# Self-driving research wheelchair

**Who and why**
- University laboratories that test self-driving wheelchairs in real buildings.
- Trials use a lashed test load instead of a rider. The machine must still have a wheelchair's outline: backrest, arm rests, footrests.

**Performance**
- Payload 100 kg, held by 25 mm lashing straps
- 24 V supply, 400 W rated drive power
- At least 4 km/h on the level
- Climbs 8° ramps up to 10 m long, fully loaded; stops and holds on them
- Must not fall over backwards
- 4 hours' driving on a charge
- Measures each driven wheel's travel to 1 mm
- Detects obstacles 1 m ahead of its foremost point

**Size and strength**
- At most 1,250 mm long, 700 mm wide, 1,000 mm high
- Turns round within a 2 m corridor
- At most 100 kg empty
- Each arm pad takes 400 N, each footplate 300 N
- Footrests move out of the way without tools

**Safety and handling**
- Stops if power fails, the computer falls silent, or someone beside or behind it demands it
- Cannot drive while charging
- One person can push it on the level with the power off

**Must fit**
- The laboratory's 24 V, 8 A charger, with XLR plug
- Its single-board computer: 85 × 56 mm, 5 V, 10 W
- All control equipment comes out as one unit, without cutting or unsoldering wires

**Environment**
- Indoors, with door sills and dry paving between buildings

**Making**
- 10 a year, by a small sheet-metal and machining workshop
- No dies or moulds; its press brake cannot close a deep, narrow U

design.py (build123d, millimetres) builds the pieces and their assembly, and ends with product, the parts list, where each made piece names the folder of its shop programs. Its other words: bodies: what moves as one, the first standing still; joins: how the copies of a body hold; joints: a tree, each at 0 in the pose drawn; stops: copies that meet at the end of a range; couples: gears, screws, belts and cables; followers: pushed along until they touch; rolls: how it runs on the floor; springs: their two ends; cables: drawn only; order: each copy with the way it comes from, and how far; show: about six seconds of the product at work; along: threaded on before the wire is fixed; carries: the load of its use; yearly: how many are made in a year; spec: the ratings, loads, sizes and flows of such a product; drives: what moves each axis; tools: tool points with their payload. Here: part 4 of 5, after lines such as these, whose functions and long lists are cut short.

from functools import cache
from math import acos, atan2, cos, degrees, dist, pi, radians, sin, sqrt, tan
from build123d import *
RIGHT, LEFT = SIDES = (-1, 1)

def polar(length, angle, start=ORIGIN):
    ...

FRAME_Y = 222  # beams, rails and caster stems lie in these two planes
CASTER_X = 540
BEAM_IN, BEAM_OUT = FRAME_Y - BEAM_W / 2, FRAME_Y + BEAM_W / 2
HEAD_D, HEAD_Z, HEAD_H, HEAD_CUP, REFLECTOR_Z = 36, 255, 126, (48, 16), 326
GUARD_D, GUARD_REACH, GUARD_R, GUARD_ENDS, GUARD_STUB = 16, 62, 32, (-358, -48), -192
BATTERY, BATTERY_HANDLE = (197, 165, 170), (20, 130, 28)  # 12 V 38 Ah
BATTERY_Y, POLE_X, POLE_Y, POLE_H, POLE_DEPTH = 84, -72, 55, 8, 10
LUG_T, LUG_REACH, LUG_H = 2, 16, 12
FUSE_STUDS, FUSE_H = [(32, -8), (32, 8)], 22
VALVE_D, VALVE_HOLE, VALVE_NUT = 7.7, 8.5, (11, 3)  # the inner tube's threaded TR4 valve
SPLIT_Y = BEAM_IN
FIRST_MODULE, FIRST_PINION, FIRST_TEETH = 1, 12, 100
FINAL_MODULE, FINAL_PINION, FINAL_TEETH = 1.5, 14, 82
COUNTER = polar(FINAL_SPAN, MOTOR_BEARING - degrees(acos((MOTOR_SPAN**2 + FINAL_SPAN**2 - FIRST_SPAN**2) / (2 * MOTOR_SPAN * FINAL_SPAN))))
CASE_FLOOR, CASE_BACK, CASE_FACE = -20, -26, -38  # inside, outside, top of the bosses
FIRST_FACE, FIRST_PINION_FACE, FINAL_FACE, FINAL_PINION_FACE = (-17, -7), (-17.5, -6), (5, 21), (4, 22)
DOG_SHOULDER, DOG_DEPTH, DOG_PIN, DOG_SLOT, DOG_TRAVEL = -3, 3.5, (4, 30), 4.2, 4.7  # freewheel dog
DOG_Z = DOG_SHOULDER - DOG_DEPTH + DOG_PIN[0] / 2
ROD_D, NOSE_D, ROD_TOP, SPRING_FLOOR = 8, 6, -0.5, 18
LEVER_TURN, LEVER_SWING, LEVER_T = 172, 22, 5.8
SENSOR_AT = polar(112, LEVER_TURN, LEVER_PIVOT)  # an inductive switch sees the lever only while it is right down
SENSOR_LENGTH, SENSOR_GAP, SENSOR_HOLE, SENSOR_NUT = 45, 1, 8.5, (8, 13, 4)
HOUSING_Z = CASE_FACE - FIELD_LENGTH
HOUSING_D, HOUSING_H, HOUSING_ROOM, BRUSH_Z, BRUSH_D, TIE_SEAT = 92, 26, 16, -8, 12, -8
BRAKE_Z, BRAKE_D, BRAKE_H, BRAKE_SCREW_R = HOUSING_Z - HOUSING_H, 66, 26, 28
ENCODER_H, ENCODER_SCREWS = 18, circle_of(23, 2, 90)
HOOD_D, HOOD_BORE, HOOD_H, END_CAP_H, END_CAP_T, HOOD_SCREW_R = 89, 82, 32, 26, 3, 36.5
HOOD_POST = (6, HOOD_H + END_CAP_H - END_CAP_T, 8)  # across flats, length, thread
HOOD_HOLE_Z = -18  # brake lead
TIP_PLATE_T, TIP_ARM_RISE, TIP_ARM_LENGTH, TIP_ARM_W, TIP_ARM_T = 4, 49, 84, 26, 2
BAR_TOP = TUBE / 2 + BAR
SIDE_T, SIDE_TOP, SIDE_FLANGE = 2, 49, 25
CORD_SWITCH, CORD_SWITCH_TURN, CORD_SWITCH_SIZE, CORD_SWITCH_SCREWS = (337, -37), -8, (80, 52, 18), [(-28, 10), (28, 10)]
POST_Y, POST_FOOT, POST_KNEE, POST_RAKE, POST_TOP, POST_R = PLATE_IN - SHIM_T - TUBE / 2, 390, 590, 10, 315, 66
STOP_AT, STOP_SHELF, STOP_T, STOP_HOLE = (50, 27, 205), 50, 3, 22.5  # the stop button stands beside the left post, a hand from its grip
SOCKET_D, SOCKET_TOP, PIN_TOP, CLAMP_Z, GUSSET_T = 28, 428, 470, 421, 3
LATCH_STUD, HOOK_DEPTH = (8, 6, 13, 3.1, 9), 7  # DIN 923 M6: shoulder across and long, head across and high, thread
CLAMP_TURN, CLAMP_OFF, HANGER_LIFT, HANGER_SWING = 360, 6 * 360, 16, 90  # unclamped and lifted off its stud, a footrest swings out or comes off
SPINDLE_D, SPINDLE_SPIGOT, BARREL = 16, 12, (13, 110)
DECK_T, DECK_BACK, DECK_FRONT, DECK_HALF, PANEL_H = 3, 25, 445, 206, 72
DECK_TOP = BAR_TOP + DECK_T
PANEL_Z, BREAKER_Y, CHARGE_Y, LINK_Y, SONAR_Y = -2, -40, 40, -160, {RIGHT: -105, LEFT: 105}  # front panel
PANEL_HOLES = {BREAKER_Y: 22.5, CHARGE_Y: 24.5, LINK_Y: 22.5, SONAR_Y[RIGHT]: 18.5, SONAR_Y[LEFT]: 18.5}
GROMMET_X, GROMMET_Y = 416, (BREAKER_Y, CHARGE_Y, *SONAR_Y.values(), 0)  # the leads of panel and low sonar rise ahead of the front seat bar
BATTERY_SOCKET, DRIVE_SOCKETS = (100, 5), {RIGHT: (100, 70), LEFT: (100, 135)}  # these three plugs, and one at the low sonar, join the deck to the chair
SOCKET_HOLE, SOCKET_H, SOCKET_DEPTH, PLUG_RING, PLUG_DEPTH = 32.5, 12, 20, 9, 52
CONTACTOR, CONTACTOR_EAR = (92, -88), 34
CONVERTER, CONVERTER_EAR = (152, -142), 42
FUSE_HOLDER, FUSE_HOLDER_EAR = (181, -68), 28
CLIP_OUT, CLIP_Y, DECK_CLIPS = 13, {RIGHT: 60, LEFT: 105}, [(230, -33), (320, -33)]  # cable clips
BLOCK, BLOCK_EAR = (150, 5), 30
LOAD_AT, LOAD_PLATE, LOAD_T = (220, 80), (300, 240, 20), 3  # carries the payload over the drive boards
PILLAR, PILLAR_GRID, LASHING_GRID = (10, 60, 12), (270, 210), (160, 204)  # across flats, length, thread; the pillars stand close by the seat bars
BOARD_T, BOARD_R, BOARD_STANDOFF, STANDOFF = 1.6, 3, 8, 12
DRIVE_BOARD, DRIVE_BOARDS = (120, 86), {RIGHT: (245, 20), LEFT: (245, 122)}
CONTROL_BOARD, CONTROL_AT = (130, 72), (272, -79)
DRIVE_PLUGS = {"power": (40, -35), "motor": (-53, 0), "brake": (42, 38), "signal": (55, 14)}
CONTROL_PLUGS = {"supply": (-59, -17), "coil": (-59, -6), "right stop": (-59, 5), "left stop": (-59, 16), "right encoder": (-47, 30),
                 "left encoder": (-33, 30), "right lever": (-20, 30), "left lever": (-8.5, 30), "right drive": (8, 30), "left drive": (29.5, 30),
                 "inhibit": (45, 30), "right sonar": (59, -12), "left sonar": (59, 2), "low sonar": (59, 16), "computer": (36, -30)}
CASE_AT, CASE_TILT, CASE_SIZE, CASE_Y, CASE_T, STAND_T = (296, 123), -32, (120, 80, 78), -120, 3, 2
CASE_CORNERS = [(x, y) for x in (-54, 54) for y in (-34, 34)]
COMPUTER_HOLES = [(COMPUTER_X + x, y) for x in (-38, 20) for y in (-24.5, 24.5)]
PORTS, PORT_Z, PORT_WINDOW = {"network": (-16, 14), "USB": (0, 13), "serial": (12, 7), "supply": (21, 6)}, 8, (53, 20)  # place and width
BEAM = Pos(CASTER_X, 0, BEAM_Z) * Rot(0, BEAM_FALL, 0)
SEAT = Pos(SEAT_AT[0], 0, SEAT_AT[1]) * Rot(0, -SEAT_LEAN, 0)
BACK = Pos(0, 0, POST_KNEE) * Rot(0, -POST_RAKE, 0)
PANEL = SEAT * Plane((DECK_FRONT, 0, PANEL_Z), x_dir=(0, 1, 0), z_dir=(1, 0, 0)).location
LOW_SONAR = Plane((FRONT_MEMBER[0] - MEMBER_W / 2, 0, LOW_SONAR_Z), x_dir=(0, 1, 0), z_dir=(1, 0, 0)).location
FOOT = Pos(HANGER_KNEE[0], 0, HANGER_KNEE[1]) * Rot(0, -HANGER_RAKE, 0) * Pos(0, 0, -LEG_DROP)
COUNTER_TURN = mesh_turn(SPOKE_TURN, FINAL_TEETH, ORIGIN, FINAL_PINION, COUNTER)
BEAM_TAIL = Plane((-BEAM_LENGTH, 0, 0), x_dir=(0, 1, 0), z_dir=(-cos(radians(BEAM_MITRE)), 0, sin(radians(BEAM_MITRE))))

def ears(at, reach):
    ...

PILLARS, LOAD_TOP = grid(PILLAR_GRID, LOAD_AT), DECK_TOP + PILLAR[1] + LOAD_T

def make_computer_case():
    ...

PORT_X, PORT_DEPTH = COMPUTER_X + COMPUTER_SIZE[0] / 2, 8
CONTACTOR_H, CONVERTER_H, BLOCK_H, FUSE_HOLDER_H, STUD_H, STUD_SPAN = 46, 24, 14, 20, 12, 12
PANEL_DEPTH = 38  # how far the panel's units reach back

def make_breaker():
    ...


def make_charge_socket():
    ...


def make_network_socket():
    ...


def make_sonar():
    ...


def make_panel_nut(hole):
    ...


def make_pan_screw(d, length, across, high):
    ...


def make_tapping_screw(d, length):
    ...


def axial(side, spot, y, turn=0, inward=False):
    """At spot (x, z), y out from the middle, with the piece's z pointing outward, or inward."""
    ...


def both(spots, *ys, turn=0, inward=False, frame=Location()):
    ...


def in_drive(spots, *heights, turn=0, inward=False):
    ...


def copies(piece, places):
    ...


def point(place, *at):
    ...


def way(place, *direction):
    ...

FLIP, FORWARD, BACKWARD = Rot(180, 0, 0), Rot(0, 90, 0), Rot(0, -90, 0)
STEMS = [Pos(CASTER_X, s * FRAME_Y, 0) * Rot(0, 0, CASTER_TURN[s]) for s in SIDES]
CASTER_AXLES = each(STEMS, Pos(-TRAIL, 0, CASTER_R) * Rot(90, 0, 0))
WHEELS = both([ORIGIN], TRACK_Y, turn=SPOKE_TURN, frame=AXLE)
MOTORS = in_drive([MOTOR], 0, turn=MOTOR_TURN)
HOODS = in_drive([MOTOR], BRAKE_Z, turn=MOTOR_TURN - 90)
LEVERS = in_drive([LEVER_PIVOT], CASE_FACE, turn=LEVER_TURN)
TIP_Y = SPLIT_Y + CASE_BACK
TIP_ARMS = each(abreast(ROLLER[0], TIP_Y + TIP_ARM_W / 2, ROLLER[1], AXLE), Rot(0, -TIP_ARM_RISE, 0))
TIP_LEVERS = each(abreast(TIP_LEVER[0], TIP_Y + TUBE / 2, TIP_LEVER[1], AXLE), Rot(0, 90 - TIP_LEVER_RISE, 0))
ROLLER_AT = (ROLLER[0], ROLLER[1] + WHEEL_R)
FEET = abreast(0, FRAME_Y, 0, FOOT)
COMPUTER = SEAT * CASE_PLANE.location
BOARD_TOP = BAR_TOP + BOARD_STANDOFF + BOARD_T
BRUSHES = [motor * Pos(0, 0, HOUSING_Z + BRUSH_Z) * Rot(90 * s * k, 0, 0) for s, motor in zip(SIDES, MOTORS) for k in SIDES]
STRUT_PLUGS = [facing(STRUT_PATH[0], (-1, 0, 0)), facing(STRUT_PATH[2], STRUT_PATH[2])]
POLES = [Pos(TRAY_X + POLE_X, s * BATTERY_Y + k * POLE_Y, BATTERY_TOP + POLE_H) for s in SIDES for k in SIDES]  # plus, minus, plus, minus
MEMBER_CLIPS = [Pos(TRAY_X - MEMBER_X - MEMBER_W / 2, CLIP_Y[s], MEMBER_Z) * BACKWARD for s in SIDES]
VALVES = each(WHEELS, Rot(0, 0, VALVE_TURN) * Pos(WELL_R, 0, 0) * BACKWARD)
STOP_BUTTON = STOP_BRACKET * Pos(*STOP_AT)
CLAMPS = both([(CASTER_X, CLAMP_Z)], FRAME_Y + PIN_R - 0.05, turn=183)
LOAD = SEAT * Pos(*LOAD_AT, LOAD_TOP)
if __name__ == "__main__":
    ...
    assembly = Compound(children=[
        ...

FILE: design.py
        *copies(make_pan_screw(3, 6, 5.6, 2.4), [COMPUTER * Pos(*spot, STANDOFF - STAND_T + BOARD_T) for spot in COMPUTER_HOLES]),  # Computer screw
        COMPUTER * make_computer_case(),  # Computer case-1
        *copies(make_tapping_screw(2.9, 9.5), [COMPUTER * Pos(*spot, -STAND_T) * FLIP for spot in CASE_CORNERS]),  # Case corner screw
        PANEL * Pos(BREAKER_Y, 0) * make_breaker(),  # Breaker-1
        *copies(make_sonar(), [PANEL * Pos(SONAR_Y[s], 0) for s in SIDES]),  # Sonar
        LOW_SONAR * make_sonar(),  # Low sonar-1
        *copies(make_panel_nut(PANEL_HOLES[SONAR_Y[LEFT]]), [*(PANEL * Pos(SONAR_Y[s], 0, -DECK_T) * FLIP for s in SIDES), LOW_SONAR * Pos(0, 0, -DECK_T) * FLIP]),  # Sonar nut
        PANEL * Pos(LINK_Y, 0) * make_network_socket(),  # Network socket-1
        PANEL * Pos(CHARGE_Y, 0) * make_charge_socket(),  # Charge socket-1
        *copies(make_panel_nut(STOP_HOLE), [*(PANEL * Pos(y, 0, -DECK_T) * FLIP for y in (BREAKER_Y, LINK_Y)), STOP_BUTTON * Pos(0, 0, -STOP_T) * FLIP]),  # Panel nut
        PANEL * Pos(CHARGE_Y, 0, -DECK_T) * FLIP * make_panel_nut(PANEL_HOLES[CHARGE_Y]),  # Socket nut-1
    ])


# ---------------------------------------------------------------- product

STEEL, STRONG_STEEL, SHEET_ALU, ALU = "mild steel S235", "structural steel S355", "aluminium 5052-H32", "aluminium 6061-T6"
GEAR_STEEL, TURNING_STEEL = "case-hardening steel 16MnCr5", "free-cutting steel 11SMnPb30"
FRAME_PAINT, BLACK_PAINT, WHEEL_PAINT, ZINC, PLAID = "#24383e paint", "#1c1a1a paint", "#a9ada6 paint", "zinc steel", "#8e8d92 fabric"


def made(material, finish, *names):
    return {name: {"folder": name.lower().replace(" ", "_").replace("-", "_"), "material": material, "finish": finish} for name in names}


def standard(size, *names):
    return {name: {"bought": size} for name in names}


def unit(what, material, finish, grams, **more):
    return {"bought": what, "material": material, "finish": finish, "grams": grams, **more}


def thread(male, d, pitch, start, end):
    return {"male": male, "d": d, "pitch": pitch, "from": list(start), "to": list(end)}


def panel_thread(hole, pitch=1, length=12):
    return [thread(True, hole - 0.5, pitch, (0, 0, -DECK_T), (0, 0, -length))]


def nut_thread(hole, pitch=1, start=0, end=4):
    return [thread(False, hole - 0.5, pitch, (0, 0, start), (0, 0, end))]


def connector(name, what):
    return {f"{name} socket": unit(f"{what}, panel socket", "PA6-GF30", "black plastic", 45, threads=panel_thread(SOCKET_HOLE, 1.5, SOCKET_DEPTH)),
            f"{name} plug": unit(f"{what}, cable plug with gland", "PA6-GF30", "black plastic", 60,
                                 threads=nut_thread(SOCKET_HOLE, 1.5, -PLUG_RING, -SOCKET_DEPTH))}


MOTOR_UNIT = "brushed permanent-magnet motor kit 24 V 200 W 3000 rpm"
BRAKE_UNIT = "spring-applied power-off brake 24 V 0.5 A 2 N m"
ENCODER_UNIT = "optical kit encoder 100 lines 5 V"
PIECES = {
    **made(STEEL, FRAME_PAINT, "Side beam", "Beam cap", "Cross member", "Rear member", "Front lug", "Caster head", "Guard rail", "Battery tray", "Strut",
           "Seat bar", "Plate lug", "Arm upright", "Arm rail", "Bolt sleeve", "Arm sleeve", "Beam sleeve", "Guard stub", "Bar nut", "Hanger gusset",
           "Sonar bracket"),
    **made(STRONG_STEEL, FRAME_PAINT, "Drive plate", "Tray hanger", "Latch ear", "Latch lug", "Latch bar", "Seat rail", "Back post", "Back brace", "Push handle",
           "Rear bracket", "Front bracket", "Hanger post", "Hanger pin", "Hanger"),
    **made("stainless steel 304", "steel", "Frame shim"),
    **made(STRONG_STEEL, BLACK_PAINT, "Right fork blade", "Left fork blade", "Caster stem"),
    **made(STEEL, BLACK_PAINT, "Battery strap"),
    **made(STEEL, ZINC, "Tip plate", "Tip arm", "Tipping lever"),
    **made(STRONG_STEEL, ZINC, "Leg tube", "Foot spindle", "Right lever", "Left lever"),
    **made(TURNING_STEEL, ZINC, "Roller bush", "Stem spacer", "Hub spacer", "Axle spacer", "Lever bush"),
    **made(GEAR_STEEL, "steel", "Final gear", "First gear", "Countershaft", "Motor shaft"),
    **made("alloy steel 42CrMo4", "steel", "Wheel shaft", "Push rod"),
    **made("steel C45", ZINC, "Wheel hub"),
    **made("spring steel", "steel", "Dog spring"),
    **made(ALU, "aluminium", "Right gear case", "Left gear case", "Right gear cover", "Left gear cover", "Brush housing", "End cap", "Caster rim", "Rim pilot"),
    **made(ALU, BLACK_PAINT, "Brake cover"),
    **made(ALU, WHEEL_PAINT, "Rim", "Spoke disc"),
    **made(SHEET_ALU, "aluminium", "Right side plate", "Left side plate", "Deck"),
    **made(SHEET_ALU, BLACK_PAINT, "Right arm plate", "Left arm plate", "Computer stand", "Load plate"),
    **made(SHEET_ALU, "#e8c51c paint", "Stop bracket"),
    **made("ABS", "black plastic", "Skirt guard"),
    **made("acetal (POM)", "black plastic", "Roller"),
    **made("PA12", "black plastic", "Right footplate", "Left footplate", "Computer case"),
    **made("rubber NBR", "black rubber", "Gasket", "Strap pad"),
    **made("plywood", "plywood", "Right pad board", "Left pad board"),
    **made("foam", "grey foam", "Right pad foam", "Left pad foam"),
    **made("fabric", PLAID, "Right pad cover", "Left pad cover", "Backrest", "Back hem", "Pocket", "Pocket flap"),
    **made("FR4", "green", "Drive board", "Control board"),

    **standard("BEARING 6204", "Shaft bearing inner", "Shaft bearing outer"),
    **standard("BEARING 6005", "Wheel bearing inner", "Wheel bearing outer"),
    **standard("BEARING 6002", "Counter bearing inner", "Counter bearing outer"),
    **standard("BEARING 6001", "Pinion bearing inner", "Pinion bearing outer"),
    **standard("BEARING 6004", "Stem bearing inner", "Stem bearing outer"),
    **standard("BEARING 6903", "Top bearing inner", "Top bearing outer"),
    **standard("BEARING 6000", "Tail bearing inner", "Tail bearing outer", "Hub bearing inner", "Hub bearing outer"),
    **standard("ISO4762 M3x8", "Encoder screw"), **standard("ISO4762 M4x8", "Unit screw", "End cap screw"),
    **standard("ISO4762 M4x35", "Brake screw"), **standard("ISO4762 M4x80", "Tie bolt"),
    **standard("ISO4762 M5x35", "Case screw"), **standard("ISO4762 M6x20", "Rim screw"), **standard("ISO10642 M6x16", "Disc screw"),
    **standard("ISO7380 M4x8", "Side screw", "Switch screw", "Stand screw"), **standard("ISO7380 M5x8", "Skirt screw"),
    **standard("ISO4017 M6x10", "Pole bolt"),
    **standard("ISO7380 M5x6", "Strap screw"), **standard("ISO7380 M5x35", "Bracket screw"), **standard("ISO7380 M5x16", "Lever screw"),
    **standard("ISO7380 M6x12", "Latch screw", "Deck screw", "Load screw"), **standard("ISO7380 M6x16", "Head screw"),
    **standard("ISO7380 M6x35", "Roller screw", "Leg screw"),
    **standard("ISO7380 M8x20", "Seat screw"), **standard("ISO7380 M8x45", "Post screw"), **standard("ISO7045 M3x6", "Board screw", "Computer screw"),
    **standard("ISO4017 M6x35", "Arm bolt"), **standard("ISO4017 M8x20", "Tip bolt"), **standard("ISO4017 M8x30", "Mount bolt"),
    **standard("ISO4017 M8x40", "Strut bolt", "Beam bolt"),
    **standard("ISO4017 M8x55", "Long mount bolt"), **standard("ISO4017 M10x110", "Axle bolt"),
    **standard("TAPPING 4.8x13", "Cloth screw"), **standard("TAPPING 4.2x13", "Pad screw"), **standard("TAPPING 4.2x9.5", "Tab screw"),
    **standard("TAPPING 2.9x9.5", "Case corner screw"),
    **standard("ISO7040 M5", "Bracket nut"), **standard("ISO7040 M6", "Roller nut", "Rim nut", "Arm nut", "Leg nut", "Pillar nut"),
    **standard("ISO7040 M8", "Strut nut", "Mount nut", "Seat nut", "Post nut", "Foot nut"),
    **standard("ISO7040 M10", "Axle nut"), **standard("ISO7040 M12", "Hub nut", "Stem nut"),
    **standard("ISO7089 M5", "Cloth washer"), **standard("ISO4035 M8x1", "Sensor nut"),
    **standard("CLINCH M4", "Deck nut"), **standard("CLINCH M5", "Strap nut", "Skirt nut"),
    **standard("ISO2338 3x10", "Field pin"), **standard("ISO2338 4x14", "Case dowel"),
    **standard("STANDOFF M3x8", "Board standoff"), **standard("STANDOFF M3x12", "Computer standoff"),

    "Dog pin": unit("hardened dowel pin ISO 8734 4x30", "bearing steel 100Cr6", "steel", 3),
    "Stem washer": unit("small washer ISO 7092 M12", STEEL, ZINC, 3),
    "Hood post": unit("hexagon spacer M4x55, male and female", TURNING_STEEL, ZINC, 13,
                      threads=[thread(True, 4, 0.7, (0, 0, 0), (0, 0, -HOOD_POST[2])),
                               thread(False, 4, 0.7, (0, 0, HOOD_POST[1]), (0, 0, HOOD_POST[1] - HOOD_POST[2]))]),
    "Load pillar": unit("hexagon spacer M6x60, male and female", TURNING_STEEL, ZINC, 40,
                        threads=[thread(True, 6, 1, (0, 0, 0), (0, 0, -PILLAR[2])), thread(False, 6, 1, (0, 0, PILLAR[1]), (0, 0, PILLAR[1] - PILLAR[2]))]),
    "Latch stud": unit("slotted shoulder screw DIN 923 M6x6", TURNING_STEEL, ZINC, 7, threads=[thread(True, 6, 1, (0, 0, 0), (0, 0, -LATCH_STUD[4]))]),
    "Grease nipple": unit("grease nipple DIN 71412 A M6", TURNING_STEEL, ZINC, 3, threads=[thread(True, 6, 1, (0, 0, 0), (0, 0, -5.5))]),
    "Hub washer": unit("heavy washer DIN 7349 M12", STEEL, ZINC, 27),
    **{name: unit("parallel key DIN 6885 A 8x7x36", "steel C45", "steel", 15) for name in ("Gear key", "Hub key")},
    "Gear bush": unit("wrapped PTFE-lined bronze bush ISO 3547 16x18x12", "sintered bronze", "bronze", 5),
    "Foot wave washer": unit("multi-turn wave spring washer 17x24, 7 free, 150 N at 4", "spring steel", "steel", 2),
    "Foot washer": unit("large washer ISO 7093 M8", STEEL, ZINC, 6),
    "Lip seal": unit("radial shaft seal 40x52x7", "rubber NBR", "black rubber", 11),
    "Motor field": unit(MOTOR_UNIT, STEEL, BLACK_PAINT, 700),
    "Armature": unit(MOTOR_UNIT, "copper", "copper", 820),
    "Brush": unit("carbon brush 6x8 in a knurled screw-cap holder, 30 A", "bakelite", "black plastic", 12),
    "Brake": unit(BRAKE_UNIT, STEEL, ZINC, 480, threads=[thread(False, 3, 0.5, (*spot, -BRAKE_H), (*spot, 8 - BRAKE_H)) for spot in ENCODER_SCREWS]),
    "Brake disc": unit(BRAKE_UNIT, STEEL, "dark grey", 35),
    "Encoder": unit(ENCODER_UNIT, "PC", "black plastic", 22),
    "Encoder disc": unit(ENCODER_UNIT, ALU, "aluminium", 3),
    "Tyre": unit("grey tyre 2.50-10 with inner tube", "rubber", "#a2a09c rubber", 1600),
    "Caster tyre": unit("grey solid tyre 6 x 2 for a split rim", "rubber", "#a2a09c rubber", 500),
    "Valve": unit("threaded valve stem TR4 of the inner tube, with cap", "brass C360", "black plastic", 8,
                  threads=[thread(True, VALVE_D, 0.8, (0, 0, 1), (0, 0, 14))]),
    "Valve nut": unit("knurled rim nut for a TR4 valve", "brass C360", ZINC, 1, threads=[thread(False, VALVE_D, 0.8, (0, 0, 0), (0, 0, VALVE_NUT[1]))]),
    "Battery": unit("sealed lead-acid battery 12 V 38 Ah with handle", "ABS", "dark grey plastic", 13000,
                    threads=[thread(False, 6, 1, *[(POLE_X, s * POLE_Y, BATTERY[2] + POLE_H - deep) for deep in (0, POLE_DEPTH)]) for s in SIDES]),
    "Battery fuse": unit("insulated battery terminal fuse holder with a 60 A and a 10 A fuse", "PA6-GF30", "red plastic", 55),
    "Pole lug": unit("insulated ring lug M6 for 6 mm2", "copper", "copper", 5),
    "Fuse holder": unit("blade fuse holder with a 3 A fuse", "PA6", "black plastic", 14),
    "Cable clip": unit("self-adhesive cable clip 14 mm", "PA6", "black plastic", 2),
    "Contactor": unit("sealed DC contactor 100 A, coil 24 V, with terminal boots", "PBT-GF30", "black plastic", 190),
    "Converter": unit("DC-DC converter 24 V (18 to 75 V) to 5 V 5 A", ALU, "white paint", 160),
    "Power block": unit("two-pole stud terminal block 100 A with terminal boots", "PA6-GF30", "black plastic", 60),
    "Computer": unit("single-board computer 5 V 10 W with heat sink", ALU, "aluminium", 140),
    "Breaker": unit("panel circuit breaker and main switch 50 A 32 V", "PBT-GF30", "black plastic", 45, threads=panel_thread(PANEL_HOLES[BREAKER_Y])),
    "Stop button": unit("latching emergency stop button 22 mm, 24 V 3 A", "PA6", "red plastic", 50, threads=panel_thread(STOP_HOLE)),
    "Network socket": unit("RJ45 panel socket 22 mm", "PA6", "black plastic", 20, threads=panel_thread(PANEL_HOLES[LINK_Y])),
    "Charge socket": unit("XLR charging socket 24 V 8 A with inhibit pin", "zinc", "black plastic", 30, threads=panel_thread(PANEL_HOLES[CHARGE_Y])),
    "Sonar": unit("ultrasonic range sensor M18, 24 V 30 mA, 0.2 to 2 m", "PBT-GF30", "black plastic", 25, threads=panel_thread(PANEL_HOLES[SONAR_Y[LEFT]])),
    "Low sonar": unit("ultrasonic range sensor M18 with M12 plug, 24 V 30 mA, 0.2 to 2 m", "PBT-GF30", "black plastic", 25,
                      threads=panel_thread(PANEL_HOLES[SONAR_Y[LEFT]])),
    "Lever sensor": unit("inductive proximity switch M8, PNP, 24 V 10 mA, 2 mm", "stainless steel 303", "steel", 12,
                         threads=[thread(True, 8, 1, (0, 0, 1), (0, 0, SENSOR_LENGTH - 3))]),
    **connector("Battery", "keyed circular connector M32, 2 x 60 A and 2 x 15 A"),
    **connector("Drive", "keyed circular connector M32, 2 x 35 A and 12 x 3 A"),
    "Heat pad": unit("self-adhesive thermal gap pad 36x56, 3 W/mK", "silicone", "grey rubber", 30),
    "Connector nut": unit("panel nut M32x1.5", "PA6", "black plastic", 3, threads=nut_thread(SOCKET_HOLE, 1.5)),
    "Sonar nut": unit("panel nut M18x1", "PA6", "black plastic", 1, threads=nut_thread(PANEL_HOLES[SONAR_Y[LEFT]])),
    "Panel nut": unit("panel nut M22x1", "PA6", "black plastic", 2, threads=nut_thread(STOP_HOLE)),
    "Socket nut": unit("panel nut M24x1", "PA6", "black plastic", 2, threads=nut_thread(PANEL_HOLES[CHARGE_Y])),
    "Cord switch": unit("pull-cord stop switch 24 V 3 A", "PA6-GF30", "black plastic", 90,
                        threads=[thread(False, 4, 0.7, (*spot, 0), (*spot, 9)) for spot in CORD_SWITCH_SCREWS]),
    "Clamp lever": unit("adjustable clamping lever M6", "zinc", BLACK_PAINT, 45, threads=[thread(True, 6, 1, (0, 0, 0), (0, 0, 9))]),
    "Grip": unit("push-on handle grip for 22 mm tube", "TPE", "#403e3c rubber", 42),
    "Lever grip": unit("push-on flat lever grip 10x6", "TPE", "black rubber", 6),
    "Side reflector": unit("self-adhesive reflector 70x20", "acrylic", "#ff5a2a plastic", 9),
    "Rear reflector": unit("self-adhesive reflector 210x18", "acrylic", "#ff5a2a plastic", 26),
    **{name: unit("ribbed end plug for 22x2 tube", "LDPE", "black plastic", 2) for name in ("Strut plug", "Rail plug", "Post plug", "Tipping lever plug")},
    "Leg plug": unit("ribbed end plug for 20x4 tube", "LDPE", "black plastic", 1),
    **{name: unit("snap-in cable grommet 6x10", "rubber", "black rubber", 1) for name in ("Brake grommet", "Encoder grommet")},
    "Deck grommet": unit("snap-in cable grommet 12x16", "rubber", "black rubber", 2),
}
NAME = {RIGHT: "right", LEFT: "left"}
PLUS_X, MINUS_X, PLUS_Y, PLUS_Z, MINUS_Z = [1, 0, 0], [-1, 0, 0], [0, 1, 0], [0, 0, 1], [0, 0, -1]


def own(name, side, count=1):
    """The copies of a piece that belong to one side."""
    return [f"{name}-{k + 1 + count * (side == LEFT)}" for k in range(count)]


def one(name, side):
    return own(name, side)[0]


def handed(name, side):
    return f"{NAME[side].title()} {name}-1"


def every(name, count):
    return [f"{name}-{k + 1}" for k in range(count)]


def rings(name, side, count=1, k=0):
    return [own(f"{name} {which}", side, count)[k] for which in ("inner", "outer")]


def tie(how, first, *others):
    return [[first, other, how] for other in others]


def put(names, source=None, travel=60, **more):
    return {"put": [names] if isinstance(names, str) else list(names), **({"from": list(source), "travel": travel} if source else {}), **more}


def group(name, *steps):
    return {"group": name, "steps": list(steps)}


def bodies(s):
    n = NAME[s]
    return {
        f"{n} wheel": [*(one(p, s) for p in ("Wheel shaft", "Final gear", "Gear key", "Hub key", "Wheel hub", "Hub washer", "Hub nut", "Rim",
                                             "Spoke disc", "Tyre", "Valve", "Valve nut", "Shaft bearing inner", "Wheel bearing inner")), *own("Disc screw", s, 6)],
        f"{n} countershaft": [one("Countershaft", s), one("Dog spring", s), *own("Counter bearing inner", s, 2)],
        f"{n} first gear": [one("First gear", s), one("Gear bush", s)],
        f"{n} dog": [one("Push rod", s), one("Dog pin", s)],
        f"{n} rotor": [one(p, s) for p in ("Motor shaft", "Armature", "Pinion bearing inner", "Tail bearing inner", "Brake disc", "Encoder disc")],
        f"{n} lever": [handed("lever", s), one("Lever grip", s)],
        f"{n} roller": [one("Roller", s)],
        f"{n} fork": [*(one(p, s) for p in ("Right fork blade", "Left fork blade", "Caster stem", "Stem spacer", "Stem washer", "Stem nut",
                                            "Stem bearing inner", "Hub spacer", "Axle bolt", "Axle nut")), *own("Top bearing inner", s, 2),
                      *own("Hub bearing inner", s, 2), *own("Axle spacer", s, 2)],
        f"{n} caster": [one("Caster tyre", s), one("Rim pilot", s), *own("Caster rim", s, 2), *own("Rim screw", s, 4), *own("Rim nut", s, 4),
                        *own("Hub bearing outer", s, 2)],
        f"{n} clamp": [one("Clamp lever", s)],
        f"{n} hanger": [*(one(p, s) for p in ("Hanger pin", "Hanger", "Hanger gusset", "Latch lug", "Latch bar", "Leg tube", "Leg plug", "Leg screw", "Leg nut",
                                              "Foot spindle", "Foot wave washer", "Foot washer", "Foot nut")), *own("Latch screw", s, 2)],
        f"{n} footplate": [handed("footplate", s)],
    }


def joints(s):
    n, k = NAME[s], s == LEFT

    def hinge(name, on, place, axis, **more):
        return {"name": f"{n} {name}", "type": "hinge", "on": on, "moves": f"{n} {name}", "at": point(place), "axis": axis, **more}
    return [
        hinge("wheel", "frame", WHEELS[k], PLUS_Y),
        hinge("countershaft", "frame", in_drive([COUNTER], 0)[k], PLUS_Y),
        hinge("first gear", "frame", in_drive([COUNTER], FIRST_FACE[0])[k], PLUS_Y),
        hinge("rotor", "frame", MOTORS[k], PLUS_Y),
        {"name": f"{n} dog", "type": "slide", "on": f"{n} countershaft", "moves": f"{n} dog", "at": point(in_drive([COUNTER], DOG_Z)[k]),
         "axis": [0, s, 0], "range": [0, DOG_TRAVEL]},
        hinge("lever", "frame", LEVERS[k], PLUS_Y, range=[0, LEVER_SWING], holds_by=[one("Push rod", s), handed("lever", s)]),
        hinge("roller", "frame", both([ROLLER_AT], TIP_Y + TIP_ARM_W / 2)[k], PLUS_Y),
        hinge("fork", "frame", STEMS[k] * Pos(0, 0, HEAD_Z), PLUS_Z),
        hinge("caster", f"{n} fork", CASTER_AXLES[k], way(CASTER_AXLES[k], 0, 0, -1)),
        {"name": f"{n} clamp", "type": "screw", "on": "frame", "moves": f"{n} clamp", "at": point(CLAMPS[k]), "axis": [0, s, 0], "pitch": 1,
         "range": [0, CLAMP_OFF], "comes_out": True, "holds_by": [one("Clamp lever", s), one("Hanger pin", s)]},
        {"name": f"{n} hanger", "type": "turn-slide", "on": "frame", "moves": f"{n} hanger", "at": [CASTER_X, s * FRAME_Y, SOCKET_TOP], "axis": PLUS_Z,
         "range": {"slide": [0, HANGER_LIFT], "turn": sorted([0, s * HANGER_SWING])}, "lifts_off": True,
         "holds_by": [one("Clamp lever", s), one("Hanger pin", s)],
         "after": {f"{n} clamp": CLAMP_TURN, f"{n} hanger.slide": HANGER_LIFT}},
        hinge("footplate", f"{n} hanger", FEET[k] * Pos(BARREL[0], 0, 0), way(FOOT, -s, 0, 0), range=[0, 90],
              holds_by=[one("Foot wave washer", s), handed("footplate", s)]),
    ]


def joins(s):
    case, cover, beam = handed("gear case", s), handed("gear cover", s), one("Side beam", s)
    k, pins, rims = s == LEFT, own("Field pin", s, 2), own("Caster rim", s, 2)
    hangers, lugs = [f"Tray hanger-{1 + k}", f"Tray hanger-{3 + k}"], own("Plate lug", s, 2)
    blades, sleeves = [one("Right fork blade", s), one("Left fork blade", s)], own("Bolt sleeve", s, 4)
    return [
        # MIG welds in steel; the wheels are TIG-welded. Screws in tapped holes go in with thread-locking compound
        *tie("weld", one("Strut", s), *sleeves[:2]), *tie("weld", one("Back post", s), *sleeves[2:]),
        *tie("weld", one("Arm rail", s), *own("Arm sleeve", s, 3)),
        *tie("weld", beam, *(one(p, s) for p in ("Beam cap", "Beam sleeve", "Drive plate", "Front lug", "Caster head", "Guard rail", "Guard stub")),
             *every("Cross member", 2)),
        *tie("weld", one("Caster head", s), one("Latch ear", s)), *tie("weld", one("Guard rail", s), one("Guard stub", s)),
        *tie("weld", "Rear member-1", one("Drive plate", s), hangers[0]), *tie("weld", "Cross member-1", hangers[1]), *tie("weld", "Battery tray-1", *hangers),
        *tie("weld", "Seat rail-1", *(one(p, s) for p in ("Rear bracket", "Front bracket", "Arm upright", "Arm rail"))),
        *tie("weld", one("Arm rail", s), one("Arm upright", s)),
        *tie("weld", "Seat bar-1", lugs[0], f"Bar nut-{1 + k}"), *tie("weld", "Seat bar-2", lugs[1], f"Bar nut-{3 + k}"),
        *tie("weld", one("Back post", s), one("Push handle", s), "Back brace-1"),
        *tie("weld", one("Hanger", s), *(one(p, s) for p in ("Hanger pin", "Hanger gusset", "Latch lug"))), *tie("weld", one("Hanger pin", s), one("Hanger gusset", s)),
        *tie("weld", one("Leg tube", s), one("Foot spindle", s)),
        *tie("weld", one("Tip plate", s), one("Tip arm", s), one("Tipping lever", s)),
        *tie("weld", one("Caster stem", s), *blades), *tie("weld", *blades), *tie("weld", one("Rim", s), one("Spoke disc", s)),
        *tie("press", case, *own("Case dowel", s, 2), pins[0], one("Shaft bearing outer", s), own("Counter bearing outer", s, 2)[0], one("Pinion bearing outer", s)),
        *tie("press", cover, one("Lip seal", s)), *tie("press", one("Wheel shaft", s), one("Shaft bearing inner", s), one("Wheel bearing inner", s)),
        *tie("press", one("Countershaft", s), *own("Counter bearing inner", s, 2)),
        *tie("press", one("Motor shaft", s), *(one(p, s) for p in ("Armature", "Pinion bearing inner", "Tail bearing inner"))),
        *tie("press", one("Brush housing", s), pins[1], *own("Brush", s, 2)), *tie("press", one("Push rod", s), one("Dog pin", s)),
        *tie("press", one("First gear", s), one("Gear bush", s)),
        *tie("press", one("Caster head", s), one("Stem bearing outer", s)),
        *[[rim, outer, "press"] for rim, outer in zip(rims, own("Hub bearing outer", s, 2))],
        *tie("press", one("Rim", s), one("Tyre", s)), *tie("press", one("Caster tyre", s), *rims),
        *tie("press", one("Push handle", s), one("Grip", s)), *tie("press", handed("lever", s), one("Lever grip", s)),
        *tie("press", one("Strut", s), *own("Strut plug", s, 2)), *tie("press", one("Back post", s), one("Post plug", s)),
        *tie("press", one("Tipping lever", s), *own("Tipping lever plug", s, 2)),
        *tie("press", one("Leg tube", s), one("Leg plug", s)), *tie("press", "Battery tray-1", *own("Strap nut", s, 2)),
        *tie("press", "Seat rail-1", own("Rail plug", s, 2)[0]), *tie("press", one("Arm rail", s), own("Rail plug", s, 2)[1]),
        *tie("glue", one("Caster head", s), one("Side reflector", s)), *tie("glue", "Rear member-1", one("Cable clip", s)),
        # the cover is also tucked under the board and stapled there
        *tie("glue", handed("pad foam", s), handed("pad board", s), handed("pad cover", s)),
    ]


def frame_steps():
    def side_steps(s):
        out = [0, s, 0]
        return [put(one("Beam cap", s), way(BEAM * BEAM_TAIL.location, 0, 0, 1), 20), put(one("Caster head", s), PLUS_X, 40),
                put(one("Latch ear", s), PLUS_X, 20), put([one("Beam sleeve", s), one("Guard stub", s)], out, 35), put(one("Guard rail", s), out, 20),
                put([one("Drive plate", s), one("Front lug", s)], [0, -s, 0], 20)]
    return [
        *[group(f"{NAME[s]} side frame", put(one("Side beam", s)), *side_steps(s)) for s in SIDES],
        group("base frame", put("@right side frame"), put([*every("Cross member", 2), "Rear member-1"], PLUS_Y, 20), put("@left side frame", PLUS_Y, 40),
              put("Sonar bracket-1", MINUS_X, 20),
              put(every("Tray hanger", 4), MINUS_Z, 60), put("Battery tray-1", MINUS_Z, 60), *[put(own("Strap nut", s, 2), [0, -s, 0], 10) for s in SIDES]),
        put("@base frame"), *[put([one("Beam bolt", s), one("Latch stud", s)], [0, s, 0], 45) for s in SIDES],
    ]


def drive_steps(s):
    n, k, out, inward = NAME[s], s == LEFT, [0, s, 0], [0, -s, 0]
    radial = way(WHEELS[k], 1, 0, 0)
    return [
        group(f"{n} first gear", put(one("First gear", s)), put(one("Gear bush", s), inward, 15)),
        group(f"{n} countershaft", put(one("Countershaft", s)), put(one("Dog spring", s), inward, 50), put(one("Push rod", s), inward, 35),
              put(one("Dog pin", s), way(in_drive([COUNTER], 0, turn=COUNTER_TURN)[k], 1, 0, 0), 30), put(f"@{n} first gear", inward, 45),
              put(rings("Counter bearing", s, 2, 0), inward, 30), put(rings("Counter bearing", s, 2, 1), out, 15)),
        group(f"{n} wheel shaft", put(one("Wheel shaft", s)), put(rings("Shaft bearing", s), inward, 20), put(one("Gear key", s), radial, 10),
              put(one("Final gear", s), out, 120), put(rings("Wheel bearing", s), out, 80), put(one("Hub key", s), radial, 10)),
        group(f"{n} gear train", put(f"@{n} wheel shaft"), put(f"@{n} countershaft", Vector(COUNTER[0], 0, COUNTER[1]).normalized(), 50)),
        group(f"{n} rotor", put(one("Motor shaft", s)), put(rings("Pinion bearing", s), inward, 145), put(one("Armature", s), inward, 135),
              put(rings("Tail bearing", s), inward, 55)),
        group(f"{n} gear cover", put(handed("gear cover", s)), put(one("Lip seal", s), out, 15)),
        group(f"{n} brush housing", put(one("Brush housing", s)), put(own("Field pin", s, 2)[1], out, 15)),
        group(f"{n} brake cover", put(one("Brake cover", s)), put(one("Brake grommet", s), way(HOODS[k], 1, 0, 0), 12)),
        group(f"{n} end cap", put(one("End cap", s)), put(one("Encoder grommet", s), inward, 12)),
        # every bearing is pressed on to its shaft on the bench, by its inner ring; the case, warmed to 80 C, then slips over the outer rings
        group(f"{n} drive", put(handed("gear case", s)), put(own("Case dowel", s, 2), out, 15),
              put([own("Field pin", s, 2)[0], one("Grease nipple", s)], inward, 15), put(f"@{n} gear train", out, 70),
              put(one("Gasket", s), out, 110), put(f"@{n} gear cover", out, 110), put(own("Case screw", s, 6), inward, 50),
              put(one("Lever sensor", s), out, 50), put(own("Sensor nut", s, 2)[0], inward, 15), put(own("Sensor nut", s, 2)[1], out, 15),
              put(handed("lever", s), inward, 20), put(own("Lever bush", s, 2), inward, 15), put(own("Lever screw", s, 2), inward, 25),
              put(one("Lever grip", s), way(LEVERS[k], 1, 0, 0), 55), put(f"@{n} rotor", inward, 50), put(one("Motor field", s), inward, 140),
              put(f"@{n} brush housing", inward, 80),
              put(own("Tie bolt", s, 3), inward, 110), *[put(brush, way(place, 0, 0, 1), 40) for brush, place in zip(own("Brush", s, 2), BRUSHES[2 * k:])],
              put(own("Hood post", s, 3), inward, 15), put([one("Brake", s), one("Brake disc", s)], inward, 65), put(own("Brake screw", s, 3), inward, 40),
              put([one("Encoder", s), one("Encoder disc", s)], inward, 25), put(own("Encoder screw", s, 2), inward, 25),
              put(f"@{n} brake cover", inward, 65), put(f"@{n} end cap", inward, 25), put(own("End cap screw", s, 3), inward, 15)),
        group(f"{n} anti-tip", put(one("Tip plate", s)), put([one("Tip arm", s), one("Tipping lever", s)], out, 20),
              *[put(plug, way(TIP_LEVERS[k], 0, 0, end), 15) for plug, end in zip(own("Tipping lever plug", s, 2), SIDES)]),
        group(f"{n} roller", put(one("Roller", s)), put(one("Roller bush", s), out, 30)),
        group(f"{n} strut", put(one("Strut", s)), put(own("Bolt sleeve", s, 4)[:2], out, 25),
              *[put(plug, way(place, 0, 0, 1), 15) for plug, place in zip(own("Strut plug", s, 2), STRUT_PLUGS)]),
        put(f"@{n} drive", out, 200), put(own("Mount bolt", s, 2), out, 60), put(own("Mount nut", s, 2), inward, 15),
        put(f"@{n} strut", MINUS_Z, 60), put([one("Strut bolt", s), one("Long mount bolt", s)], out, 60), put(own("Strut nut", s, 2), inward, 16),
        put(f"@{n} anti-tip", MINUS_X, 90), put(own("Tip bolt", s, 2), inward, 25),
        put(f"@{n} roller", way(TIP_ARMS[k], -1, 0, 0), 45), put(one("Roller screw", s), out, 40), put(one("Roller nut", s), inward, 12),
    ]


def caster_steps(s):
    n, k = NAME[s], s == LEFT
    near, far = way(CASTER_AXLES[k], 0, 0, 1), way(CASTER_AXLES[k], 0, 0, -1)
    rims, spacers = own("Caster rim", s, 2), own("Axle spacer", s, 2)
    return [
        group(f"{n} fork", put(one("Right fork blade", s)), put(one("Left fork blade", s), far, 20), put(one("Caster stem", s), PLUS_Z, 15)),
        group(f"{n} rim half", put(rims[0]), put(one("Rim pilot", s), far, 15)),
        group(f"{n} caster", put(one("Caster tyre", s)), put(f"@{n} rim half", near, 45), put(rims[1], far, 40), put(own("Rim screw", s, 4), far, 45),
              put(own("Rim nut", s, 4), near, 30),
              put(rings("Hub bearing", s, 2, 0), near, 25), put(one("Hub spacer", s), far, 50), put(rings("Hub bearing", s, 2, 1), far, 25),
              put(spacers[0], near, 20), put(spacers[1], far, 20)),
        *[put(rings("Top bearing", s, 2, m), PLUS_Z, 60) for m in range(2)], put(one("Stem spacer", s), MINUS_Z, 80), put(rings("Stem bearing", s), MINUS_Z, 15),
        put(f"@{n} fork", MINUS_Z, 115), put(one("Stem washer", s), PLUS_Z, 50), put(one("Stem nut", s), PLUS_Z, 50),
        put(f"@{n} caster", MINUS_Z, 140), put(one("Axle bolt", s), far, 120), put(one("Axle nut", s), near, 20),
    ]


def upper_steps():
    up, ahead, front = way(SEAT, 0, 0, 1), way(SEAT, 1, 0, 0), way(BACK, 1, 0, 0)
    behind = way(SEAT, -1, 0, 0)
    return [
        group("seat frame", put("Seat rail-1"), put(every("Seat bar", 2), up, 20), put(every("Bar nut", 4), up, 15),
              *[step for s in SIDES for step in (put(own("Plate lug", s, 2), [0, s, 0], 20),
                                                 put([one("Rear bracket", s), one("Front bracket", s)], [0, -s, 0], 20),
                                                 put(one("Arm upright", s), up, 30), put(one("Arm rail", s), up, 30),
                                                 put(own("Arm sleeve", s, 3), [0, s, 0], 25))],
              *[put(own("Rail plug", s, 2)[k], source, 15) for s in SIDES for k, source in enumerate((ahead, behind))], put("Rear reflector-1", behind, 20)),
        put("@seat frame", PLUS_Z, 150),
        group("backrest", put("Backrest-1"), put(every("Back hem", 2), front, 20), put("Pocket-1", way(BACK, -1, 0, 0), 40),
              put("Pocket flap-1", way(BACK, -1, 0, 0), 40)),
        group("back", put("Back brace-1"), put("Back post-1", front, 30), put("Back post-2", front, 30),
              *[put(own("Bolt sleeve", s, 4)[2:], [0, s, 0], 25) for s in SIDES], put(every("Push handle", 2), way(BACK, -1, 0, 0), 20),
              put(every("Grip", 2), way(BACK, -1, 0, 0), 115), put(every("Post plug", 2), way(BACK, 0, 0, 1), 15), put("@backrest", front, 100),
              put(every("Cloth washer", 8), front, 10), put(every("Cloth screw", 8), front, 15)),
        put("@back", PLUS_Z, 200),
        *[put([one("Seat screw", s), *own("Post screw", s, 2)], [0, s, 0], 55) for s in SIDES], put(every("Frame shim", 10), MINUS_X, 40),
        *[put([one("Seat nut", s), *own("Post nut", s, 2)], [0, -s, 0], 18) for s in SIDES],
    ]


def equipment_steps():
    """Last of all. With its four plugs pulled and four screws out, the deck lifts and slides forward with all its wiring, and bares the batteries."""
    up, down, ahead, behind, lid = way(SEAT, 0, 0, 1), way(SEAT, 0, 0, -1), way(SEAT, 1, 0, 0), way(SEAT, -1, 0, 0), way(COMPUTER, 0, 0, 1)
    return [
        group("stop button", put("Stop bracket-1"), put("Stop button-1", way(BACK, 0, 0, 1), 45), put("Panel nut-3", way(BACK, 0, 0, -1), 45)),
        put("@stop button", way(BACK, 0, 0, 1), 100), put(every("Bracket screw", 2), PLUS_Y, 40), put(every("Bracket nut", 2), [0, -1, 0], 12),
        put("Low sonar-1", PLUS_X, 45), put("Sonar nut-3", MINUS_X, 45),
        put(every("Cable clip", 2), MINUS_X, 10),
        put(every("Battery", 2), PLUS_Z, 600), group("strap", put("Battery strap-1"), put("Strap pad-1", MINUS_Z, 120)), put("@strap", PLUS_Z, 125),
        *[put(own("Strap screw", s, 2), [0, s, 0], 15) for s in SIDES], put(["Battery fuse-1", *every("Pole lug", 3)], PLUS_Z, 20),
        put(every("Pole bolt", 4), PLUS_Z, 15),
        group("deck", put("Deck-1"), put([*every("Board standoff", 12), *every("Deck nut", 10)], down, 15),
              put([*every("Deck grommet", 5), "Battery socket-1", *every("Drive socket", 2), *every("Load pillar", 4)], up, 25),
              put([*every("Connector nut", 3), *every("Pillar nut", 4)], down, 25),
              put(["Breaker-1", "Network socket-1", "Charge socket-1", *every("Sonar", 2)], ahead, 45),
              put([*every("Panel nut", 2), "Socket nut-1", *every("Sonar nut", 2)], behind, 45),
              put("Computer stand-1", up, 20), put(every("Stand screw", 2), up, 12), put(every("Computer standoff", 4), way(COMPUTER, 0, 0, -1), 15),
              put("Computer-1", lid, 20), put(every("Computer screw", 4), lid, 45), put("Computer case-1", lid, 60),
              put(every("Case corner screw", 4), way(COMPUTER, 0, 0, -1), 15), put([*every("Heat pad", 2), *every("Cable clip", 4)[2:]], up, 15),
              put([*every("Drive board", 2), "Control board-1"], up, 20), put(every("Board screw", 12), up, 12),
              put(["Contactor-1", "Converter-1", "Power block-1", "Fuse holder-1"], up, 20), put(every("Unit screw", 8), up, 60),
              put("Load plate-1", up, 30), put(every("Load screw", 4), up, 15)),
        put("@deck", path=[list(Vector(up) * 22), list(Vector(ahead) * 520)]), put(every("Deck screw", 4), up, 15),
        put([*every("Drive plug", 2), "Battery plug-1"], path=[list(Vector(down) * 75), [-400, 0, 0]]),
    ]

def finishing_steps(s):
    n, k, out, inward = NAME[s], s == LEFT, [0, s, 0], [0, -s, 0]
    up, down, along = way(SEAT, 0, 0, 1), way(SEAT, 0, 0, -1), way(FOOT, 1, 0, 0)
    switch = [put("Cord switch-1", out, 20), put(every("Switch screw", 2), inward, 15)] if s == RIGHT else []
    skirt = [put("Skirt guard-1", out, 40), put(every("Skirt screw", 2), out, 15)] if s == LEFT else []
    skirt_nuts = [put(every("Skirt nut", 2), inward, 10)] if s == LEFT else []
    return [
        group(f"{n} pad", put(handed("pad board", s)), put(handed("pad foam", s), up, 20), put(handed("pad cover", s), up, 50),
              put(handed("arm plate", s), down, 20), *skirt_nuts, put(own("Pad screw", s, 2), down, 20)),
        put(f"@{n} pad", up, 110), put(own("Arm bolt", s, 2), out, 45), put(own("Arm nut", s, 2), path=[[0, -28 * s, 0], [0, 0, 150]]), *skirt,
        group(f"{n} side plate", put(handed("side plate", s)), *switch),
        put(f"@{n} side plate", path=[[0, 30 * s, 0], [0, 0, 150]]), put([*own("Side screw", s, 12), *own("Tab screw", s, 3)], out, 15),
        put(one("Wheel hub", s), out, 65), put(one("Hub washer", s), out, 30), put(one("Hub nut", s), out, 30),
        group(f"{n} wheel", put(one("Rim", s)), put(one("Spoke disc", s), out, 20),
              put(one("Valve", s), way(VALVES[k], 0, 0, -1), 40), put(one("Valve nut", s), way(VALVES[k], 0, 0, 1), 30), put(one("Tyre", s), inward, 70)),
        put(f"@{n} wheel", out, 70), put(own("Disc screw", s, 6), out, 25),
        put(one("Side reflector", s), out, 15), put(one("Hanger post", s), PLUS_Z, 30), put(one("Head screw", s), PLUS_X, 25),
        group(f"{n} leg", put(one("Leg tube", s)), put(one("Foot spindle", s), along, 25), put(one("Leg plug", s), way(FOOT, 0, 0, -1), 15),
              put(handed("footplate", s), along, 130, turn={"at": point(FEET[k]), "axis": way(FOOT, -s, 0, 0), "angle": 45}),
              put(one("Foot wave washer", s), along, 25), put(one("Foot washer", s), along, 25), put(one("Foot nut", s), along, 25)),
        group(f"{n} hanger", put(one("Hanger pin", s)), put(one("Hanger", s), PLUS_X, 20), put(one("Hanger gusset", s), MINUS_Z, 20),
              put(one("Latch lug", s), MINUS_X, 20), put(one("Latch bar", s), out, 20), put(own("Latch screw", s, 2), out, 15),
              put(f"@{n} leg", way(FOOT, 0, 0, -1), 90), put(one("Leg screw", s), inward, 40), put(one("Leg nut", s), out, 15)),
        put(f"@{n} hanger", PLUS_Z, 50), put(one("Clamp lever", s), out, 15),
    ]


def cable(d, finish, *points):
    """A cable on the frame through the points; it leaves each end straight toward the next point."""
    spots = [Vector(p) for p in points]
    heads = [(b - a).normalized() for a, b in zip(spots, spots[1:])]
    ways = [heads[0], *[(a + b).normalized() for a, b in zip(heads, heads[1:])], heads[-1]]
    return {"d": d, "finish": finish, "through": [["frame", list(spot), list(heading)] for spot, heading in zip(spots, ways)]}


def seat(*at):
    return point(SEAT, *at)


def over(*spots):
    """Points of a lead's way, given in the seat's frame."""
    return [seat(*spot) for spot in spots]


def riser(x, y, z, rise=14):
    """A terminal on the deck that a lead leaves upward."""
    return over((x, y, z), (x, y, z + rise))


def plug(board, spot, dx=0, dy=0):
    return riser(board[0] + spot[0] + dx, board[1] + spot[1] + dy, BOARD_TOP, 22)


def control(name, dy=0):
    return plug(CONTROL_AT, CONTROL_PLUGS[name], 0, dy)


def boot(unit_at, high, k, angle):
    """A stud of contactor or power block, which a lead leaves sideways."""
    return over(*[(*polar(r, angle, ears(unit_at, STUD_SPAN)[k]), DECK_TOP + high + STUD_H / 2) for r in (8, 22)])


def socket(at, angle):
    """A contact on top of a socket in the deck."""
    return riser(*polar(6, angle, at), DECK_TOP + SOCKET_H)


def gland(at, angle):
    """The same contact, in the plug under the deck."""
    return riser(*polar(6, angle, at), DECK_TOP - PLUG_DEPTH, -22)


def lead(d, colour, start, through, end):
    return cable(d, f"{colour} rubber", *start, *through, *end[::-1])


def arch(d, colour, a, b, rise):
    """From the terminal a over to the terminal b."""
    middle = (Vector(a[-1]) + Vector(b[-1])) / 2
    return lead(d, colour, a, [[middle.X, middle.Y, max(a[-1][2], b[-1][2]) + rise]], b)


def pole(k, spot=(LUG_REACH, 0), high=LUG_H):
    """A lug or stud on a battery's pole, which a lead leaves upward."""
    return [point(POLES[k], *spot, high + rise) for rise in (0, 14)]


def panel(y, dx=0, dy=0):
    """From a unit in the front panel, up through its grommet."""
    return over(*[(GROMMET_X + dx, y + dy, z) for z in (PANEL_Z + PANEL_HOLES[y] / 2 - 1.5, BAR_TOP - 10, DECK_TOP + 10)])


def port(name):
    return [point(COMPUTER, x, PORTS[name][0], STANDOFF - STAND_T + BOARD_T + PORT_Z) for x in (PORT_X - PORT_DEPTH, PORT_X + 8, PORT_X + 24)]


UNDER_PLATE, UNDER_EDGE = LOAD_TOP - 16, (LOAD_AT[1] - LOAD_PLATE[1] / 2, LOAD_TOP - LOAD_PLATE[2] - 7)


def under_edge(name):
    """From the control board, in under the load plate's edge."""
    x = CONTROL_AT[0] + CONTROL_PLUGS[name][0]
    return [*control(name)[:1], *over((x, CONTROL_AT[1] + CONTROL_PLUGS[name][1], BOARD_TOP + 16), (x - 2, *UNDER_EDGE), (x - 12, -18, UNDER_PLATE - 4))]


def chair_cables(s):
    """From a drive, and from that side's stop, to its plug under the deck."""
    k, at = s == LEFT, DRIVE_SOCKETS[s]
    top, bottom = sorted(BRUSHES[2 * k:2 * k + 2], key=lambda brush: -point(brush, 0, 0, 1)[2])
    cap, brush_y = HOUSING_D / 2 + 3, SPLIT_Y + HOUSING_Z + BRUSH_Z

    def climb(d, colour, start, y, slot):
        """Up through the clip behind the rear cross member."""
        across, out = polar(3.8, 72 * slot)
        clip = [point(MEMBER_CLIPS[k], along, across, CLIP_OUT + out) for along in (-16, 24)]
        return lead(d, colour, start, [[20 + 5 * slot, s * y if s == LEFT else (s * y + CLIP_Y[s]) / 2, 285], *clip], gland(at, 60 * slot))
    encoder = point(MOTORS[k], 0, 0, BRAKE_Z - BRAKE_H - ENCODER_H)
    sensor = [point(in_drive([SENSOR_AT], CASE_FACE + SENSOR_GAP + SENSOR_LENGTH + out)[k]) for out in (0, 10)]
    apart = Vector(PLUS_X if s == RIGHT else PLUS_Y)
    stop = {  # the button's two leads are tied to the back of the left post
        LEFT: [*(point(STOP_BUTTON, *spot) for spot in ((0, 0, -PANEL_DEPTH), (0, 0, -52), (-28, -7, -82), (-64, -14, -102), (-70, -36, -145))),
               [-17, POST_Y, 560], [-17, POST_Y, 405], [-4, 185, 374], [35, 170, 380], [100, 142, 410]],
        RIGHT: over(*[(CORD_SWITCH[0], -BEAM_OUT - SIDE_T + inward, CORD_SWITCH[1]) for inward in (10, 40)], (300, -120, -45), (170, 30, -56), (118, 60, -46))}
    return [
        climb(3.5, "red", [point(top, 0, 0, cap), point(top, 0, 0, cap + 16)], brush_y, 0),
        climb(3.5, "black", [point(bottom, 0, 0, cap), point(bottom, 0, 0, cap + 8), [-30, s * brush_y, 104], [10, s * brush_y, 170]], brush_y, 1),
        climb(3, "white", [point(HOODS[k], r, 0, HOOD_HOLE_Z) for r in (BRAKE_D / 2, HOOD_D / 2 + 14)], 60, 2),
        climb(3.5, "grey", [encoder, [encoder[0], s * 17, encoder[2]], [encoder[0] + 12, s * 4, encoder[2] + 22]], 12, 3),
        climb(3, "black", [*sensor, [-132, s * 234, 272], [-88, s * 204, 320], [-40, s * 150, 320]], 100, 4),
        *[lead(2, "yellow", [Vector(spot) + apart * m for spot in stop[s]], [], gland(at, 300 + 10 * m)) for m in SIDES],
    ]


def deck_cables(s):
    """From a drive's socket to the boards, and the drive board's supply and command."""
    n, at, board = NAME[s], DRIVE_SOCKETS[s], DRIVE_BOARDS[s]
    home = over((at[0] + 24, at[1] - 18, UNDER_PLATE - 2))
    power = [over((200, -10 + 24 * k + 30 * (s == LEFT), UNDER_PLATE - 2), (board[0] + 18 + 7 * k, board[1] - 38, UNDER_PLATE)) for k in range(2)]
    return [
        *[arch(3.5, colour, socket(at, 60 * k), plug(board, DRIVE_PLUGS["motor"], 0, 3.6 * m), 13) for k, (m, colour) in enumerate(zip(SIDES, ("red", "black")))],
        lead(3, "white", socket(at, 120), over((at[0] + 24, at[1] + 8, UNDER_PLATE), (board[0] + 18, board[1] + 38, UNDER_PLATE)), plug(board, DRIVE_PLUGS["brake"])),
        lead(3.5, "grey", under_edge(f"{n} encoder"), home, socket(at, 180)), lead(3, "black", under_edge(f"{n} lever"), home, socket(at, 240)),
        lead(3, "yellow", control(f"{n} stop"), [*over((204, -52, 86), (196, *UNDER_EDGE), (184, -16, UNDER_PLATE - 2)), *home], socket(at, 300)),
        *[lead(4, colour, boot(BLOCK, BLOCK_H, k, 0), power[k], plug(board, DRIVE_PLUGS["power"], 7.2 * k - 3.6)) for k, colour in enumerate(("red", "black"))],
        lead(3, "white", under_edge(f"{n} drive"), over((board[0] + 50, board[1] - 6, UNDER_PLATE)), plug(board, DRIVE_PLUGS["signal"])),
        lead(4, "grey", panel(SONAR_Y[s]), {RIGHT: over((398, -100, 84), (358, -95, 94)), LEFT: over((404, 80, 82), (386, -30, 84), (356, -68, 94))}[s],
             control(f"{n} sonar")),
    ]


def supply_cables():
    (plus, charge), minus = [pole(0, stud, FUSE_H) for stud in FUSE_STUDS], pole(3)
    unfused, fused = [riser(*spot, DECK_TOP + FUSE_HOLDER_H) for spot in ears(FUSE_HOLDER, STUD_SPAN)]
    converter = [riser(CONVERTER[0] + x, CONVERTER[1] + 28, DECK_TOP + CONVERTER_H) for x in (-22, -12, 22)]
    coil = riser(CONTACTOR[0] + 20, CONTACTOR[1], DECK_TOP + CONTACTOR_H)
    clipped = [over((396, -40, 80 + 3 * m), (355, -39, 66 + 3 * m), *[(x + dx, y, DECK_TOP + CLIP_OUT + 3 * m) for x, y in DECK_CLIPS[::-1] for dx in (10, -10)])
               for m in SIDES]
    between_boards = [over((398, 52, 76), (340, 71 + 1.5 * m, 62), (190, 71 + 1.5 * m, 62), (150, 54, 76), (120, 24, 92)) for m in SIDES]
    minus_way = over((128, 18, 84), (126, -18, 84), (134, *UNDER_EDGE))
    pull = point(SEAT * axial(RIGHT, CORD_SWITCH, BEAM_OUT + SIDE_T, CORD_SWITCH_TURN), 26, -10, 9)
    hang = -BEAM_OUT - GUARD_REACH - GUARD_D / 2 - 3
    return [
        arch(5, "black", pole(1), pole(2), 20),
        lead(5, "red", plus, [[160, -80, 392], [128, -14, 410]], gland(BATTERY_SOCKET, 270)),
        lead(5, "black", minus, [[155, 85, 388], [128, 24, 410]], gland(BATTERY_SOCKET, 90)),
        lead(2.5, "red", charge, [[168, -70, 392], [136, -8, 412]], gland(BATTERY_SOCKET, 0)),
        lead(2.5, "black", minus, [[146, 80, 392], [119, 18, 412]], gland(BATTERY_SOCKET, 180)),
        lead(5, "red", panel(BREAKER_Y, 2.8), [*clipped[1], *over((160, -31, 76), (120, -20, 94))], socket(BATTERY_SOCKET, 270)),
        lead(5, "red", panel(BREAKER_Y, -2.8), [*clipped[0], *over((180, -38, 68), (140, -52, 88))], boot(CONTACTOR, CONTACTOR_H, 1, 25)),
        lead(5, "red", boot(CONTACTOR, CONTACTOR_H, 0, 0), over((140, -88, 94), (150, -56, 74)), boot(BLOCK, BLOCK_H, 0, 270)),
        lead(5, "black", socket(BATTERY_SOCKET, 90), over((106, 28, 92), (128, 52, 82)), boot(BLOCK, BLOCK_H, 1, 105)),
        *[lead(2.5, colour, panel(CHARGE_Y, -1.5, 2 * m), through, socket(BATTERY_SOCKET, 90 + 90 * m))
          for m, colour, through in zip(SIDES, ("red", "black"), between_boards)],
        lead(2.5, "blue", panel(CHARGE_Y, 2), over((404, 20, 80), (382, -36, 84), (342, -52, 94)), control("inhibit")),
        lead(4, "red", boot(CONTACTOR, CONTACTOR_H, 1, 0), over((160, -79, 104)), unfused),
        arch(2.5, "red", fused, converter[0], 26), arch(2.5, "red", fused, control("supply", -2), 14),
        lead(2.5, "black", boot(BLOCK, BLOCK_H, 1, 180)[:1], [*minus_way, *over((138, -90, 106))], converter[1]),
        lead(2.5, "black", boot(BLOCK, BLOCK_H, 1, 180)[:1], [*minus_way, *over((160, -66, 104), (200, -90, 100))], control("supply", 2)),
        arch(3, "white", control("coil"), coil, 14),
        lead(3.5, "white", port("supply"), over((390, -124, 96), (380, -104, 106), (300, -100, 116), (200, -108, 106)), converter[2]),
        lead(3.5, "grey", port("serial"), over((384, -126, 86), (376, -108, 92), (332, -107, 98)), control("computer")),
        lead(4, "black", port("network"), over((385, -146, 62), (415, -156, 70), (455, -172, 62), (520, -178, 24), (550, -172, -16), (515, -164, -44),
                                               (420, LINK_Y, -50), (372, LINK_Y, -30)),
             over(*[(DECK_FRONT - PANEL_DEPTH - back, LINK_Y, PANEL_Z) for back in (0, 16)])),
        # the low sonar's lead climbs behind its channel, and through a grommet of its own
        lead(4, "grey", [point(LOW_SONAR, 0, 0, -PANEL_DEPTH), point(LOW_SONAR, 0, 4, -PANEL_DEPTH - 16)],
             [point(LOW_SONAR, 0, 40, -58), point(LOW_SONAR, 0, 120, -25), point(LOW_SONAR, 0, 260, -22),
              *over((GROMMET_X, 0, -20), (GROMMET_X, 0, BAR_TOP - 10), (GROMMET_X, 0, DECK_TOP + 10), (408, -14, 92), (386, -50, 104), (352, -63, 106))],
             control("low sonar")),
        # the pull cord of the stop switch, with its toggle and loop
        cable(3, "black rubber", pull, [pull[0] + 12, pull[1] - 4, pull[2] - 5], [418, hang + 6, 356], [419, hang, 330], [420, hang, 205]),
        cable(15, "black rubber", [420, hang, 205], [407, hang, 150]),
        cable(4, "black rubber", [407, hang, 150], [395, hang, 132], [395, hang, 108], [412, hang, 104], [425, hang, 135], [407, hang, 150]),
    ]


RUN = 700

product = {
    "name": "Autonomous research wheelchair",
    "yearly": 10,
    "pieces": PIECES,
    "bodies": {"frame": [], **bodies(RIGHT), **bodies(LEFT)},
    "joins": [*joins(RIGHT), *joins(LEFT), *tie("weld", "Seat rail-1", *every("Seat bar", 2)), *tie("weld", "Cross member-2", "Sonar bracket-1"),
              *tie("sew", "Backrest-1", *every("Back hem", 2), "Pocket-1", "Pocket flap-1"),
              *tie("glue", "Seat rail-1", "Rear reflector-1"), *tie("glue", "Battery strap-1", "Strap pad-1"),
              *tie("rests", "Battery tray-1", *every("Battery", 2)),
              *tie("glue", "Deck-1", *every("Cable clip", 4)[2:], *every("Heat pad", 2)), *tie("press", "Left arm plate-1", *every("Skirt nut", 2)),
              *tie("press", "Deck-1", *every("Board standoff", 12), *every("Deck nut", 10)), *tie("press", "Computer stand-1", *every("Computer standoff", 4))],
    "joints": [*joints(RIGHT), *joints(LEFT)],
    "stops": [stop for s in SIDES for stop in (
        *[{"joint": f"{NAME[s]} lever", "at": at, "between": [handed("lever", s), own("Lever bush", s, 2)[1]]} for at in (0, LEVER_SWING)],
        {"joint": f"{NAME[s]} footplate", "at": 0, "between": [handed("footplate", s), one("Leg tube", s)]})],
    "couples": [couple for s in SIDES for couple in (
        {"follows": f"{NAME[s]} countershaft", "drive": f"{NAME[s]} wheel", "ratio": -FINAL_TEETH / FINAL_PINION,
         "between": [one("Countershaft", s), one("Final gear", s)]},
        {"follows": f"{NAME[s]} first gear", "drive": f"{NAME[s]} countershaft", "ratio": 1, "between": [one("First gear", s), one("Dog pin", s)]},
        {"follows": f"{NAME[s]} rotor", "drive": f"{NAME[s]} first gear", "ratio": -FIRST_TEETH / FIRST_PINION,
         "between": [one("Motor shaft", s), one("First gear", s)]})],
    "followers": [{"joint": f"{NAME[s]} dog", "between": [one("Push rod", s), handed("lever", s)], "toward": -1} for s in SIDES],
    "springs": [{"copy": one("Dog spring", s), "from": [f"{NAME[s]} countershaft", point(place, 0, 0, SPRING_FLOOR)],
                 "to": [f"{NAME[s]} dog", point(place, 0, 0, ROD_TOP)]} for s, place in zip(SIDES, in_drive([COUNTER], 0))],
    "drives": [{"joint": f"{NAME[s]} wheel", "by": [one("Motor field", s), one("Armature", s)], "rated": 28, "peak": 75, "speed": 368, "brake": True}
               for s in SIDES],
    "tools": [{"on": "Load plate-1", "at": point(LOAD), "payload_kg": 100}],
    "carries": [{"on": ["Load plate-1"], "newtons": 1000}],
    "rolls": {"along": PLUS_X, "wheels": [[f"{NAME[s]} wheel", one("Tyre", s)] for s in SIDES]},
